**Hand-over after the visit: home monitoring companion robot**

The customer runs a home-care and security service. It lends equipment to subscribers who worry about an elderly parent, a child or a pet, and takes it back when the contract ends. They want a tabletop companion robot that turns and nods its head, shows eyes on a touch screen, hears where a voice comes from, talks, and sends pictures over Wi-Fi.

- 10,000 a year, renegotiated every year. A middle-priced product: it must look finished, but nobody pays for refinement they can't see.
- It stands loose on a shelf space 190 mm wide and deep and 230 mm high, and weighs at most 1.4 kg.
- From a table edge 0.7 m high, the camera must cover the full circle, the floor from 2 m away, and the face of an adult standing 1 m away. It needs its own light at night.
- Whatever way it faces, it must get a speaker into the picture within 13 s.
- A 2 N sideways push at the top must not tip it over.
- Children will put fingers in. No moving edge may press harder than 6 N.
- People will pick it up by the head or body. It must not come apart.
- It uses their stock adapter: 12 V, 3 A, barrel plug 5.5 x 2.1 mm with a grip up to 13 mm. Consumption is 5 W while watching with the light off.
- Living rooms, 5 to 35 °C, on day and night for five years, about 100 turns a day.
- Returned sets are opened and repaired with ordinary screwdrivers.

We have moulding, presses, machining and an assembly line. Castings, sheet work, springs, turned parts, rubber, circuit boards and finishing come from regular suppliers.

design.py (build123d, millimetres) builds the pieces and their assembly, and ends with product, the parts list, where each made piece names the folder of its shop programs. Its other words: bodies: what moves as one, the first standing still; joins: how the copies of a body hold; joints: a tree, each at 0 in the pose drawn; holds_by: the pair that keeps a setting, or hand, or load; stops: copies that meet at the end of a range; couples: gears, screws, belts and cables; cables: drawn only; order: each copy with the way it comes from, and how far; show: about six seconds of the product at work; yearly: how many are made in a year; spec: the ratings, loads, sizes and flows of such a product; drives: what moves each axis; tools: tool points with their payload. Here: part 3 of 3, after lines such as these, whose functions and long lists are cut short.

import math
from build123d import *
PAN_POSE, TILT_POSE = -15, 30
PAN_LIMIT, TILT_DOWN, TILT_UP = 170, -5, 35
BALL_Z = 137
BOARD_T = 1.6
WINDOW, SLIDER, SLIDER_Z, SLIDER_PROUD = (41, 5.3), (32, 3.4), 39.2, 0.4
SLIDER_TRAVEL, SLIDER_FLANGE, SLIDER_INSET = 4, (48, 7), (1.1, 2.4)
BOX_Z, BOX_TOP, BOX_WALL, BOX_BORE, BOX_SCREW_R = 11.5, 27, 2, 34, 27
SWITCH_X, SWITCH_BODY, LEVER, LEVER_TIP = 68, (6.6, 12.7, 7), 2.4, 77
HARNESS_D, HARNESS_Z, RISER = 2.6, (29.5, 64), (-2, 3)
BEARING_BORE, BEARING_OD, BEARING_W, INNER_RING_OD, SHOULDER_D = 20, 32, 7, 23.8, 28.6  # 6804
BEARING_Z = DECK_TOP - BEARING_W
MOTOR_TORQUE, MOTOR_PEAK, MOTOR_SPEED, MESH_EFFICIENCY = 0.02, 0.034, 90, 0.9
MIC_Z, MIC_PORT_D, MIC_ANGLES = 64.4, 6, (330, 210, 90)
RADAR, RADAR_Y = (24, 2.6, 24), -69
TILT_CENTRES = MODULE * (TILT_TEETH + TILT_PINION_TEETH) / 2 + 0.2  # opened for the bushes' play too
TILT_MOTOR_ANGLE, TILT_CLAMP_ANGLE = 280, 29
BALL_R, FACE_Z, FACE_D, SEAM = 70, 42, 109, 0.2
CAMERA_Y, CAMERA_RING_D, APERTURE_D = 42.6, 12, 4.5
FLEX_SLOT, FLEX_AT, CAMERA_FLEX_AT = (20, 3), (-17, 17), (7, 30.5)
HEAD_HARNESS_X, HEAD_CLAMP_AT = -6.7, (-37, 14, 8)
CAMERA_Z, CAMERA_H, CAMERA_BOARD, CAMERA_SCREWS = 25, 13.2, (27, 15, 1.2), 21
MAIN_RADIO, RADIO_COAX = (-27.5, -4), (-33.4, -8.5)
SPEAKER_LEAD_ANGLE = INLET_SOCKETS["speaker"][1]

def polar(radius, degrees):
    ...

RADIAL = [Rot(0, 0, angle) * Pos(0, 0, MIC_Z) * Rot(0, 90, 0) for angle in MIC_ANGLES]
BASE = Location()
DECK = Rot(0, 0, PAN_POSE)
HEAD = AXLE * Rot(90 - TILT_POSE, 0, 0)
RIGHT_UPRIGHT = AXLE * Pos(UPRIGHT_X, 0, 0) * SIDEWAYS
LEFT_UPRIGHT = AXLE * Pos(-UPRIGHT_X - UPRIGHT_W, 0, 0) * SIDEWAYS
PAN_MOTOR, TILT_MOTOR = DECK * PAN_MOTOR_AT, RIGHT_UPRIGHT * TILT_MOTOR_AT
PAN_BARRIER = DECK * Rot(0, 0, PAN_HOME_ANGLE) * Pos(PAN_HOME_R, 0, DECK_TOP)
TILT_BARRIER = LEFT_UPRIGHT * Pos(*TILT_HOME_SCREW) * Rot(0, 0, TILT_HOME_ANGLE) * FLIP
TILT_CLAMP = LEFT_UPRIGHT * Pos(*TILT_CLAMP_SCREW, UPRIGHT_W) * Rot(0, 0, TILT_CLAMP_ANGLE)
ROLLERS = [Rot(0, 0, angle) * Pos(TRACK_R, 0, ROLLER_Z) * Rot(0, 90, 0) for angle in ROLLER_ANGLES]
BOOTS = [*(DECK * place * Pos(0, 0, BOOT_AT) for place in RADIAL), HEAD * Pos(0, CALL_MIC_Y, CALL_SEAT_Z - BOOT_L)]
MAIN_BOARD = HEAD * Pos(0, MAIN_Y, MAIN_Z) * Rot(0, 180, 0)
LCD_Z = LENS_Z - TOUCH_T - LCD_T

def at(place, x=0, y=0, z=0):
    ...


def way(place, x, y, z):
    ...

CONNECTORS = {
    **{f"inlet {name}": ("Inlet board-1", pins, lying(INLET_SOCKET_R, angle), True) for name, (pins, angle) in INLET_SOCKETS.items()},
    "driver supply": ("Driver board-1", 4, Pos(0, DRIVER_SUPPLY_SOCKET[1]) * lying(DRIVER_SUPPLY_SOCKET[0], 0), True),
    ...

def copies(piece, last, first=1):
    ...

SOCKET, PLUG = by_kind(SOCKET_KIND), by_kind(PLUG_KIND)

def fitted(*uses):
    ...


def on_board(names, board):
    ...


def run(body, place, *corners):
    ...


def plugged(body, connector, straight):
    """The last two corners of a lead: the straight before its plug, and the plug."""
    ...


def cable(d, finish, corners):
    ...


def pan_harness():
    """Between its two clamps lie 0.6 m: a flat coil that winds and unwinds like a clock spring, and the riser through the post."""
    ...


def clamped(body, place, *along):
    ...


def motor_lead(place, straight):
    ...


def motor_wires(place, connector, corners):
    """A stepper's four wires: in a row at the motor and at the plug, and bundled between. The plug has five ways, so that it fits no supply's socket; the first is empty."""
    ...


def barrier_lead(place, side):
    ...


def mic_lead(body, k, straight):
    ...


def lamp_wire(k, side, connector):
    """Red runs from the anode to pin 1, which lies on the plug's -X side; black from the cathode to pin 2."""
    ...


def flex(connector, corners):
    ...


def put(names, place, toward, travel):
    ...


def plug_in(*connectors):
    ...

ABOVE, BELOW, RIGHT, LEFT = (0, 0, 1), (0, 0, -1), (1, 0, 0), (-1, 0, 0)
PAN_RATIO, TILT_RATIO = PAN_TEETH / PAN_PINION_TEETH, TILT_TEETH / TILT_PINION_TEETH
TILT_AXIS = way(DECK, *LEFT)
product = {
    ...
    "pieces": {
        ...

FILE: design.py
        **{f"Plug {pins}P": {"bought": f"JST PHR-{pins} keyed plug 2 A", "material": "PA6", "finish": "white plastic", "grams": 0.1 * pins} for pins in range(2, 7)},
        "Screw": {"bought": "TAPPING 2.9x9.5"},
        "Small screw": {"bought": "TAPPING 2.2x6.5"},
        "Long screw": {"bought": "TAPPING 2.2x9.5"},
        "Machine screw": {"bought": "ISO7045 M3x10"},
    },
    "bodies": {
        "base": ["Bowl-1", "Chassis-1", "Post-1", "Pan gear-1", "Bearing inner ring-1"],
        "collar": ["Deck-1", "Collar-1", "Bearing outer ring-1", "Bearing retainer-1", "Track ring-1", "Driver board-1", "Motion sensor-1", "Upright tie-1", *copies("Cable clamp", 3, 2),
                   *(name for piece in ("Stepper", "Light barrier", "Upright", "Bush") for name in copies(piece, 2)),
                   *(name for piece in ("Microphone", "Microphone boot", "Microphone mesh") for name in copies(piece, 3)),
                   *on_board(SOCKET, "driver"), *on_board(PLUG, "driver"),
                   *fitted("collar", "feet", "pan motor", "tilt motor", "pan home", "tilt home", "deck clamp", "tilt clamp", "left tie", "right tie", "retainer", "driver")],
        "head": ["Head frame-1", "Front shell-1", "Rear shell-1", "Tilt sector-1", "Tilt flag-1", "Face lens-1", "Camera ring-1", "Camera-1", "Touch panel-1",
                 "Display-1", "Display foam-1", "Lamp spreader-1", "Main board-1", "Processor-1", "Thermal pad-1", "Heat sink-1", "Antenna-1", "Microphone-4", "Microphone boot-4", "Cable clamp-4",
                 *(name for piece in ("Pivot", "Clip", "Ear lens", "Lamp board") for name in copies(piece, 2)),
                 *on_board(SOCKET, "main"), *on_board(PLUG, "main"), *fitted("cheeks", "frame", "shell", "spreader", "camera", "head clamp", "main")],
        "pan pinion": ["Stepper shaft-1", "Pan pinion-1"],
        "tilt pinion": ["Stepper shaft-2", "Tilt pinion-1"],
        "slider": ["Switch lever-1", "Slider-1"],
        **{f"roller {k}": [f"Roller-{k}"] for k in (1, 2, 3)},
    },
    "joins": [
        *([pad, "Bowl-1", "glue"] for pad in copies("Foot pad", 4)),
        *([pin, "Chassis-1", "press"] for pin in copies("Roller pin", 3)),
        *([mesh, "Collar-1", "glue"] for mesh in copies("Microphone mesh", 3)),
        *([f"Microphone-{k}", f"Microphone boot-{k}", "press"] for k in (1, 2, 3, 4)),
        ["Microphone boot-4", "Front shell-1", "press"], ["Track ring-1", "Deck-1", "glue"], ["Coil liner-1", "Speaker box-1", "glue"],
        ["Power socket-1", "Inlet board-1", "solder"], ["Switch-1", "Inlet board-1", "solder"], ["Slider-1", "Switch lever-1", "press"],
        ["Pan pinion-1", "Stepper shaft-1", "press"], ["Tilt pinion-1", "Stepper shaft-2", "press"],  # over the shaft's last millimetre only, and pulled off by hand
        ["Bush-1", "Upright-1", "press"], ["Bush-2", "Upright-2", "press"],  # a light press; the cheek beside the flange keeps each bush in
        ["Pivot-1", "Tilt sector-1", "press"], ["Pivot-2", "Tilt flag-1", "press"],
        ["Clip-1", "Pivot-1", "snap"], ["Clip-2", "Pivot-2", "snap"],
        *([name, "Front shell-1", "glue"] for name in ("Face lens-1", "Ear lens-1", "Ear lens-2", "Antenna-1")),
        ["Camera ring-1", "Face lens-1", "glue"], ["Touch panel-1", "Face lens-1", "glue"], ["Display-1", "Touch panel-1", "glue"],
        *([name, "Lamp spreader-1", "glue"] for name in ("Display foam-1", "Lamp board-1", "Lamp board-2")),
        ["Processor-1", "Main board-1", "solder"], ["Thermal pad-1", "Processor-1", "glue"],
        *([SOCKET[name], board, "solder"] for name, (board, *_) in CONNECTORS.items()),
        *([PLUG[name], SOCKET[name], "press"] for name in CONNECTORS),  # held by the contacts' friction and pulled out by hand
    ],
    "joints": [
        {"name": "pan", "type": "hinge", "on": "base", "moves": "collar", "at": [0, 0, BEARING_Z + BEARING_W / 2], "axis": [0, 0, 1],
         "range": [-PAN_LIMIT - PAN_POSE, PAN_LIMIT - PAN_POSE]},
        {"name": "tilt", "type": "hinge", "on": "collar", "moves": "head", "at": [0, 0, BALL_Z], "axis": TILT_AXIS, "range": [TILT_DOWN - TILT_POSE, TILT_UP - TILT_POSE]},
        {"name": "pan motor", "type": "hinge", "on": "collar", "moves": "pan pinion", "at": list(at(PAN_MOTOR)), "axis": [0, 0, 1]},
        {"name": "tilt motor", "type": "hinge", "on": "collar", "moves": "tilt pinion", "at": list(at(TILT_MOTOR)), "axis": TILT_AXIS},
        {"name": "power", "type": "slide", "on": "base", "moves": "slider", "at": [SWITCH_X, 0, SLIDER_Z], "axis": [0, 1, 0], "range": [0, SLIDER_TRAVEL],
         "holds_by": ["Switch lever-1", "Switch-1"]},
        *({"name": f"roller {k}", "type": "hinge", "on": "base", "moves": f"roller {k}", "at": list(at(place)), "axis": way(place, *ABOVE)} for k, place in enumerate(ROLLERS, 1)),
    ],
    "stops": [{"joint": "power", "at": end, "between": ["Switch lever-1", "Switch-1"]} for end in (0, SLIDER_TRAVEL)],
    "couples": [  # the three rollers idle on the track ring and are not coupled
        {"follows": "pan motor", "drive": "pan", "ratio": PAN_RATIO, "between": ["Pan pinion-1", "Pan gear-1"]},
        {"follows": "tilt motor", "drive": "tilt", "ratio": -TILT_RATIO, "between": ["Tilt pinion-1", "Tilt sector-1"]},
    ],
    "drives": [  # rated at full current; the driver holds the tilt motor to 70 % of it, so that it can't hurt a finger
        {"joint": joint, "by": [f"Stepper-{k}", f"Stepper shaft-{k}"], "rated": round(MOTOR_TORQUE * ratio * MESH_EFFICIENCY, 2),
         "peak": round(MOTOR_PEAK * ratio * MESH_EFFICIENCY, 2), "speed": MOTOR_SPEED / ratio}
        for k, joint, ratio in ((1, "pan", PAN_RATIO), (2, "tilt", TILT_RATIO))
    ],
    "tools": [{"on": "Camera-1", "at": list(at(HEAD, 0, CAMERA_Y, FACE_Z)), "payload_kg": 0}],
    # Rails: 12 V 3 A from the adapter through the jack, a 2 A fuse, the slide switch and a reverse-polarity transistor. The switch is drawn on, and cuts everything.
    #   12 V runs in the pan harness to the driver board (1.1 A at most) and on in the head harness to the main board (0.6 A). Both are wired pin to pin.
    #   Driver board: 3.3 V 0.1 A. Main board: 3.3 V 1.2 A and 1.2 V 0.6 A. Each from a step-down converter.
    #   Each board has a linear 3.3 V 5 mA rail for its microphones alone, and the main board a 19 V 20 mA step-up converter for the backlight.
    # Pan and tilt steppers: a DRV8847 each on the driver board, 12 V, 120 mA a phase for pan and 84 mA for tilt while they move, four wires each; pins 2 and 3 lie on one bridge, 4 and 5 on the other. No brakes; the gearboxes hold.
    # Light barriers and motion sensor: three-core leads to the driver board's inputs. Direction microphones: two-core leads to its amplifiers.
    # Lamps: two 2 W LEDs in series on the main board's 0.33 A current source, two wires each; a thermistor there dims them when the head is over 55 C.
    # Call microphone: two-core lead to the main board's preamplifier.
    # Antenna: coaxial lead to the radio module.
    # Speaker: the main board's amplifier, through two cores of each harness and the inlet board.
    # Leads are drawn dressed; each is cut about 60 mm longer, so that it can be plugged with the covers apart
    "cables": [
        pan_harness(),
        cable(1.6, "red plastic", [*run("base", Rot(0, 0, SPEAKER_LEAD_ANGLE), *((r, 0, BOX_Z + 1.5) for r in (14.6, 42.5))), *plugged("base", "inlet speaker", 5.5)]),
        cable(HARNESS_D, "black rubber", [  # head harness: from a clamp on the left upright it bows over the tilt axis to a clamp on the frame, through no closed hole
            *plugged("collar", "driver head", 14)[::-1],
            *run("collar", DECK, (-55, 38, 77), (-34, 58, 68), (-9.5, 58, 68)), *clamped("collar", TILT_CLAMP, -19, 16), *run("collar", DECK, (HEAD_HARNESS_X, 4, 118)),
            *run("head", HEAD, (HEAD_HARNESS_X, *HEAD_CLAMP_AT[1:]), (-53, *HEAD_CLAMP_AT[1:]), (-53, 17, -34)), *plugged("head", "main head", 10.4)]),
        *motor_wires(PAN_MOTOR, "driver pan motor", [*motor_lead(PAN_MOTOR, 7.5), *run("collar", DECK, (38, -59, 65), (14, -62, 69), (-10, -62, 72)), *plugged("collar", "driver pan motor", 9)]),
        *motor_wires(TILT_MOTOR, "driver tilt motor", [*motor_lead(TILT_MOTOR, 8), *run("collar", DECK, (2.5, 36, 72), (2.5, 66, 60), (-35, 63, 60), (-62, 38, 70), (-72, 5, 75)), *plugged("collar", "driver tilt motor", 11)]),
        cable(1.4, "#e0b020 plastic", [*barrier_lead(PAN_BARRIER, 1), *plugged("collar", "driver pan home", 11)]),
        cable(1.4, "#e0b020 plastic", [
            *barrier_lead(TILT_BARRIER, -1), *run("collar", LEFT_UPRIGHT, (*polar(TILT_CENTRES, TILT_MOTOR_ANGLE), -6), (*polar(TILT_CENTRES, TILT_MOTOR_ANGLE), 12)),
            *run("collar", DECK, (-6, 26, 64), (-6, 33, 58), (-6, 56, 58), (-36, 56, 59), (-60, 30, 68), (-71, -8, 81)), *plugged("collar", "driver tilt home", 12)]),
        cable(1.2, "grey plastic", [*mic_lead("collar", 0, 6.3), *run("collar", DECK, (42, -54, 76), (16, -65, 76), (-14, -65, 76), (-30, -63, 84)), *plugged("collar", "driver right mic", 20)]),
        cable(1.2, "grey plastic", [*mic_lead("collar", 1, 6.3), *run("collar", DECK, (*polar(70, MIC_ANGLES[1]), 75)), *plugged("collar", "driver left mic", 9.4)]),
        cable(1.2, "grey plastic", [*mic_lead("collar", 2, 6.3), *run("collar", DECK, (-20, 69, 72), (-52, 52, 80), (-72, 12, 86), (-68, -22, 85)), *plugged("collar", "driver rear mic", 16)]),
        cable(1.4, "#30a050 plastic", [*run("collar", DECK, (-RADAR[0] / 2, RADAR_Y, 71), (-26, RADAR_Y, 71)), *plugged("collar", "driver radar", 13)]),
        cable(1.2, "grey plastic", [*mic_lead("head", 3, 8), *run("head", HEAD, (30, -45, 27.2), (47, -36, 26), (47, -36, 0), (42, -6, -31)), *plugged("head", "main call mic", 7.4)]),
        *(lamp_wire(k, side, connector) for k, connector in enumerate(("main right lamp", "main left lamp")) for side in (1, -1)),
        flex("display", [(*FLEX_AT, LCD_Z), (*FLEX_AT, 12)]),
        flex("camera", [(CAMERA_FLEX_AT[0], CAMERA_Y - CAMERA_BOARD[1] / 2, CAMERA_Z + 0.6), (*CAMERA_FLEX_AT, CAMERA_Z + 0.6), (*CAMERA_FLEX_AT, 12)]),
        cable(1.1, "black plastic", [*run("head", HEAD, (3, 65.8, 14), (3, 59, 12), (4, 54, -10), (10, 48, -26)),
                                     *run("head", MAIN_BOARD, (*RADIO_COAX, 11), (*RADIO_COAX, BOARD_T + 3.2))]),
    ],
    "order": [
        {"group": "face", "steps": [
            {"put": ["Front shell-1"]},
            put(["Face lens-1", *copies("Ear lens", 2)], HEAD, ABOVE, 10),
            put(["Touch panel-1", "Camera ring-1", "Microphone boot-4"], HEAD, BELOW, 50),
            put(["Display-1", "Microphone-4"], HEAD, BELOW, 50),
            put("Antenna-1", HEAD, (0, -1, -1), 35)]},
        {"group": "right upright", "steps": [
            {"put": ["Upright-1"]},
            put("Bush-1", DECK, RIGHT, 12),
            put(["Stepper-2", "Stepper shaft-2"], DECK, LEFT, 15),
            put(fitted("tilt motor"), DECK, LEFT, 32),
            put("Tilt pinion-1", DECK, RIGHT, 12)]},

        {"group": "left upright", "steps": [
            {"put": ["Upright-2"]},
            put(["Bush-2", "Light barrier-2"], DECK, LEFT, 12),
            put("Upright tie-1", DECK, RIGHT, 12),
            put(fitted("tilt home", "left tie"), DECK, LEFT, 25)]},
        {"group": "main board", "steps": [
            {"put": ["Main board-1"]},
            put(["Processor-1", *on_board(SOCKET, "main")], MAIN_BOARD, ABOVE, 10),
            put("Thermal pad-1", MAIN_BOARD, ABOVE, 10)]},
        {"group": "head", "steps": [
            {"put": ["Head frame-1"]},
            put(["Tilt sector-1", "Tilt flag-1"], HEAD, BELOW, 40),
            put(fitted("cheeks"), HEAD, ABOVE, 25),
            put(["Camera-1", "Lamp spreader-1"], HEAD, ABOVE, 15),
            put(fitted("camera", "spreader"), HEAD, ABOVE, 25),
            put(["Display foam-1", *copies("Lamp board", 2)], HEAD, ABOVE, 10),
            put("@left upright", RIGHT_UPRIGHT, (*polar(1, TILT_MOTOR_ANGLE), 0), 60),
            put("Pivot-2", HEAD, LEFT, 45),
            put("Cable clamp-2", DECK, RIGHT, 8),
            put(fitted("tilt clamp"), DECK, RIGHT, 20),
            put("Cable clamp-4", HEAD, BELOW, 30),
            put(fitted("head clamp"), HEAD, BELOW, 30),
            {"put": ["@right upright"], "path": [[travel * v for v in way(RIGHT_UPRIGHT, *polar(1, TILT_MOTOR_ANGLE - turn), 0)] for travel, turn in ((10, 0), (90, 30))]},
            put("Pivot-1", HEAD, RIGHT, 45),
            put(fitted("right tie"), DECK, RIGHT, 20),
            {"put": copies("Clip", 2), "path": [[12 * v for v in way(HEAD, 0, 1, 0)], [40 * v for v in way(HEAD, *BELOW)]]},
            put("@face", HEAD, ABOVE, 50),
            put(fitted("frame"), HEAD, BELOW, 60),
            put("@main board", HEAD, BELOW, 40),
            put("Heat sink-1", HEAD, BELOW, 40),
            put(fitted("main"), HEAD, BELOW, 40),
            *plug_in("main head", "main left lamp", "main right lamp", "main call mic"),
            put("Rear shell-1", HEAD, BELOW, 90),
            put(fitted("shell"), HEAD, BELOW, 90)]},
        {"group": "driver board", "steps": [{"put": ["Driver board-1"]}, put(on_board(SOCKET, "driver"), BASE, ABOVE, 10)]},
        *({"group": f"microphone {k}", "steps": [{"put": [f"Microphone boot-{k}"]}, put(f"Microphone-{k}", BOOTS[k - 1], BELOW, 6)]} for k in (1, 2, 3)),
        {"group": "chassis", "steps": [
            {"put": ["Chassis-1"]},
            *(put([f"Roller-{k}", f"Roller inner ring-{k}"], BASE, ABOVE, 12) for k in (1, 2, 3)),
            *(put(f"Roller pin-{k}", place, ABOVE, 18) for k, place in enumerate(ROLLERS, 1))]},
        {"group": "deck", "steps": [
            {"put": ["Deck-1"]},
            put("Track ring-1", BASE, BELOW, 10),
            put(["Bearing inner ring-1", "Bearing outer ring-1"], BASE, ABOVE, 25),
            put("Bearing retainer-1", BASE, ABOVE, 25),
            put(fitted("retainer"), BASE, ABOVE, 25),
            put(["Stepper-1", "Stepper shaft-1"], BASE, ABOVE, 30),
            put(["Light barrier-1", "Motion sensor-1"], BASE, ABOVE, 30),
            put("@driver board", BASE, ABOVE, 30),
            put(fitted("pan motor", "pan home", "driver"), BASE, ABOVE, 35),
            put("Post-1", BASE, ABOVE, 40),
            put("Pan pinion-1", BASE, BELOW, 10),
            put("Pan gear-1", BASE, BELOW, 12),
            put("@chassis", BASE, BELOW, 15),
            put(fitted("post"), BASE, BELOW, 25),  # the deck is still open, so a gripper backs the post; the finished pan harness then goes through, plug first
            put("Cable clamp-3", BASE, ABOVE, 15),
            put(fitted("deck clamp"), BASE, ABOVE, 25),
            *(put(f"@microphone {k}", BASE, ABOVE, 20) for k in (1, 2, 3)),
            *plug_in(*(name for name in CONNECTORS if name.startswith("driver")))]},
        {"group": "speaker", "steps": [{"put": ["Speaker box-1"]}, put("Speaker gasket-1", BASE, BELOW, 6), put("Speaker-1", BASE, BELOW, 18)]},
        {"group": "inlet board", "steps": [
            {"put": ["Inlet board-1"]},
            put(["Switch-1", "Switch lever-1"], BASE, ABOVE, 10),
            put(["Power socket-1", *on_board(SOCKET, "inlet")], BASE, ABOVE, 10),
            put("Slider-1", BASE, RIGHT, 8)]},
        {"group": "bowl", "steps": [
            {"put": ["Bowl-1"]},
            put("@speaker", BASE, ABOVE, 55),
            {"put": ["@inlet board"], "path": [[-3.5, 0, 0], [0, 0, 30]]},
            put(fitted("box", "inlet"), BASE, ABOVE, 60),
            put("Coil liner-1", BASE, ABOVE, 35),
            *plug_in("inlet harness", "inlet speaker")]},  # the harness is plugged in as the bowl comes up
        {"put": ["Collar-1"]},
        put("@head", BASE, ABOVE, 95),  # the ball centres itself on the socket's lip
        put("@deck", BASE, BELOW, 25),  # its ramps take the yoke's feet from 3.5 mm off; the head's three leads are plugged in before it closes
        put(fitted("collar", "feet"), BASE, BELOW, 45),
        *(put(f"Microphone mesh-{k}", DECK * place, ABOVE, 5) for k, place in enumerate(RADIAL, 1)),
        put("Cable clamp-1", BASE, BELOW, 10),
        put(fitted("base clamp"), BASE, BELOW, 25),
        put("@bowl", BASE, BELOW, 35),
        put(fitted("bowl"), BASE, BELOW, 40),
        put(copies("Foot pad", 4), BASE, BELOW, 5),
    ],
    "show": [
        {"move": {"pan": -50, "tilt": -20}, "seconds": 2.5},
        {"move": {"tilt": -35}, "light": True, "seconds": 1.5},
        {"move": {"pan": 50, "tilt": -10}, "seconds": 5},
        {"move": {"pan": 5, "tilt": 5}, "seconds": 2.5},
        {"move": {"pan": 0, "tilt": 0}, "seconds": 0.5},
    ],
    "spec": {"size": [165, 165, 207], "grams": 1200, "volts": 12, "watts": 5},
}
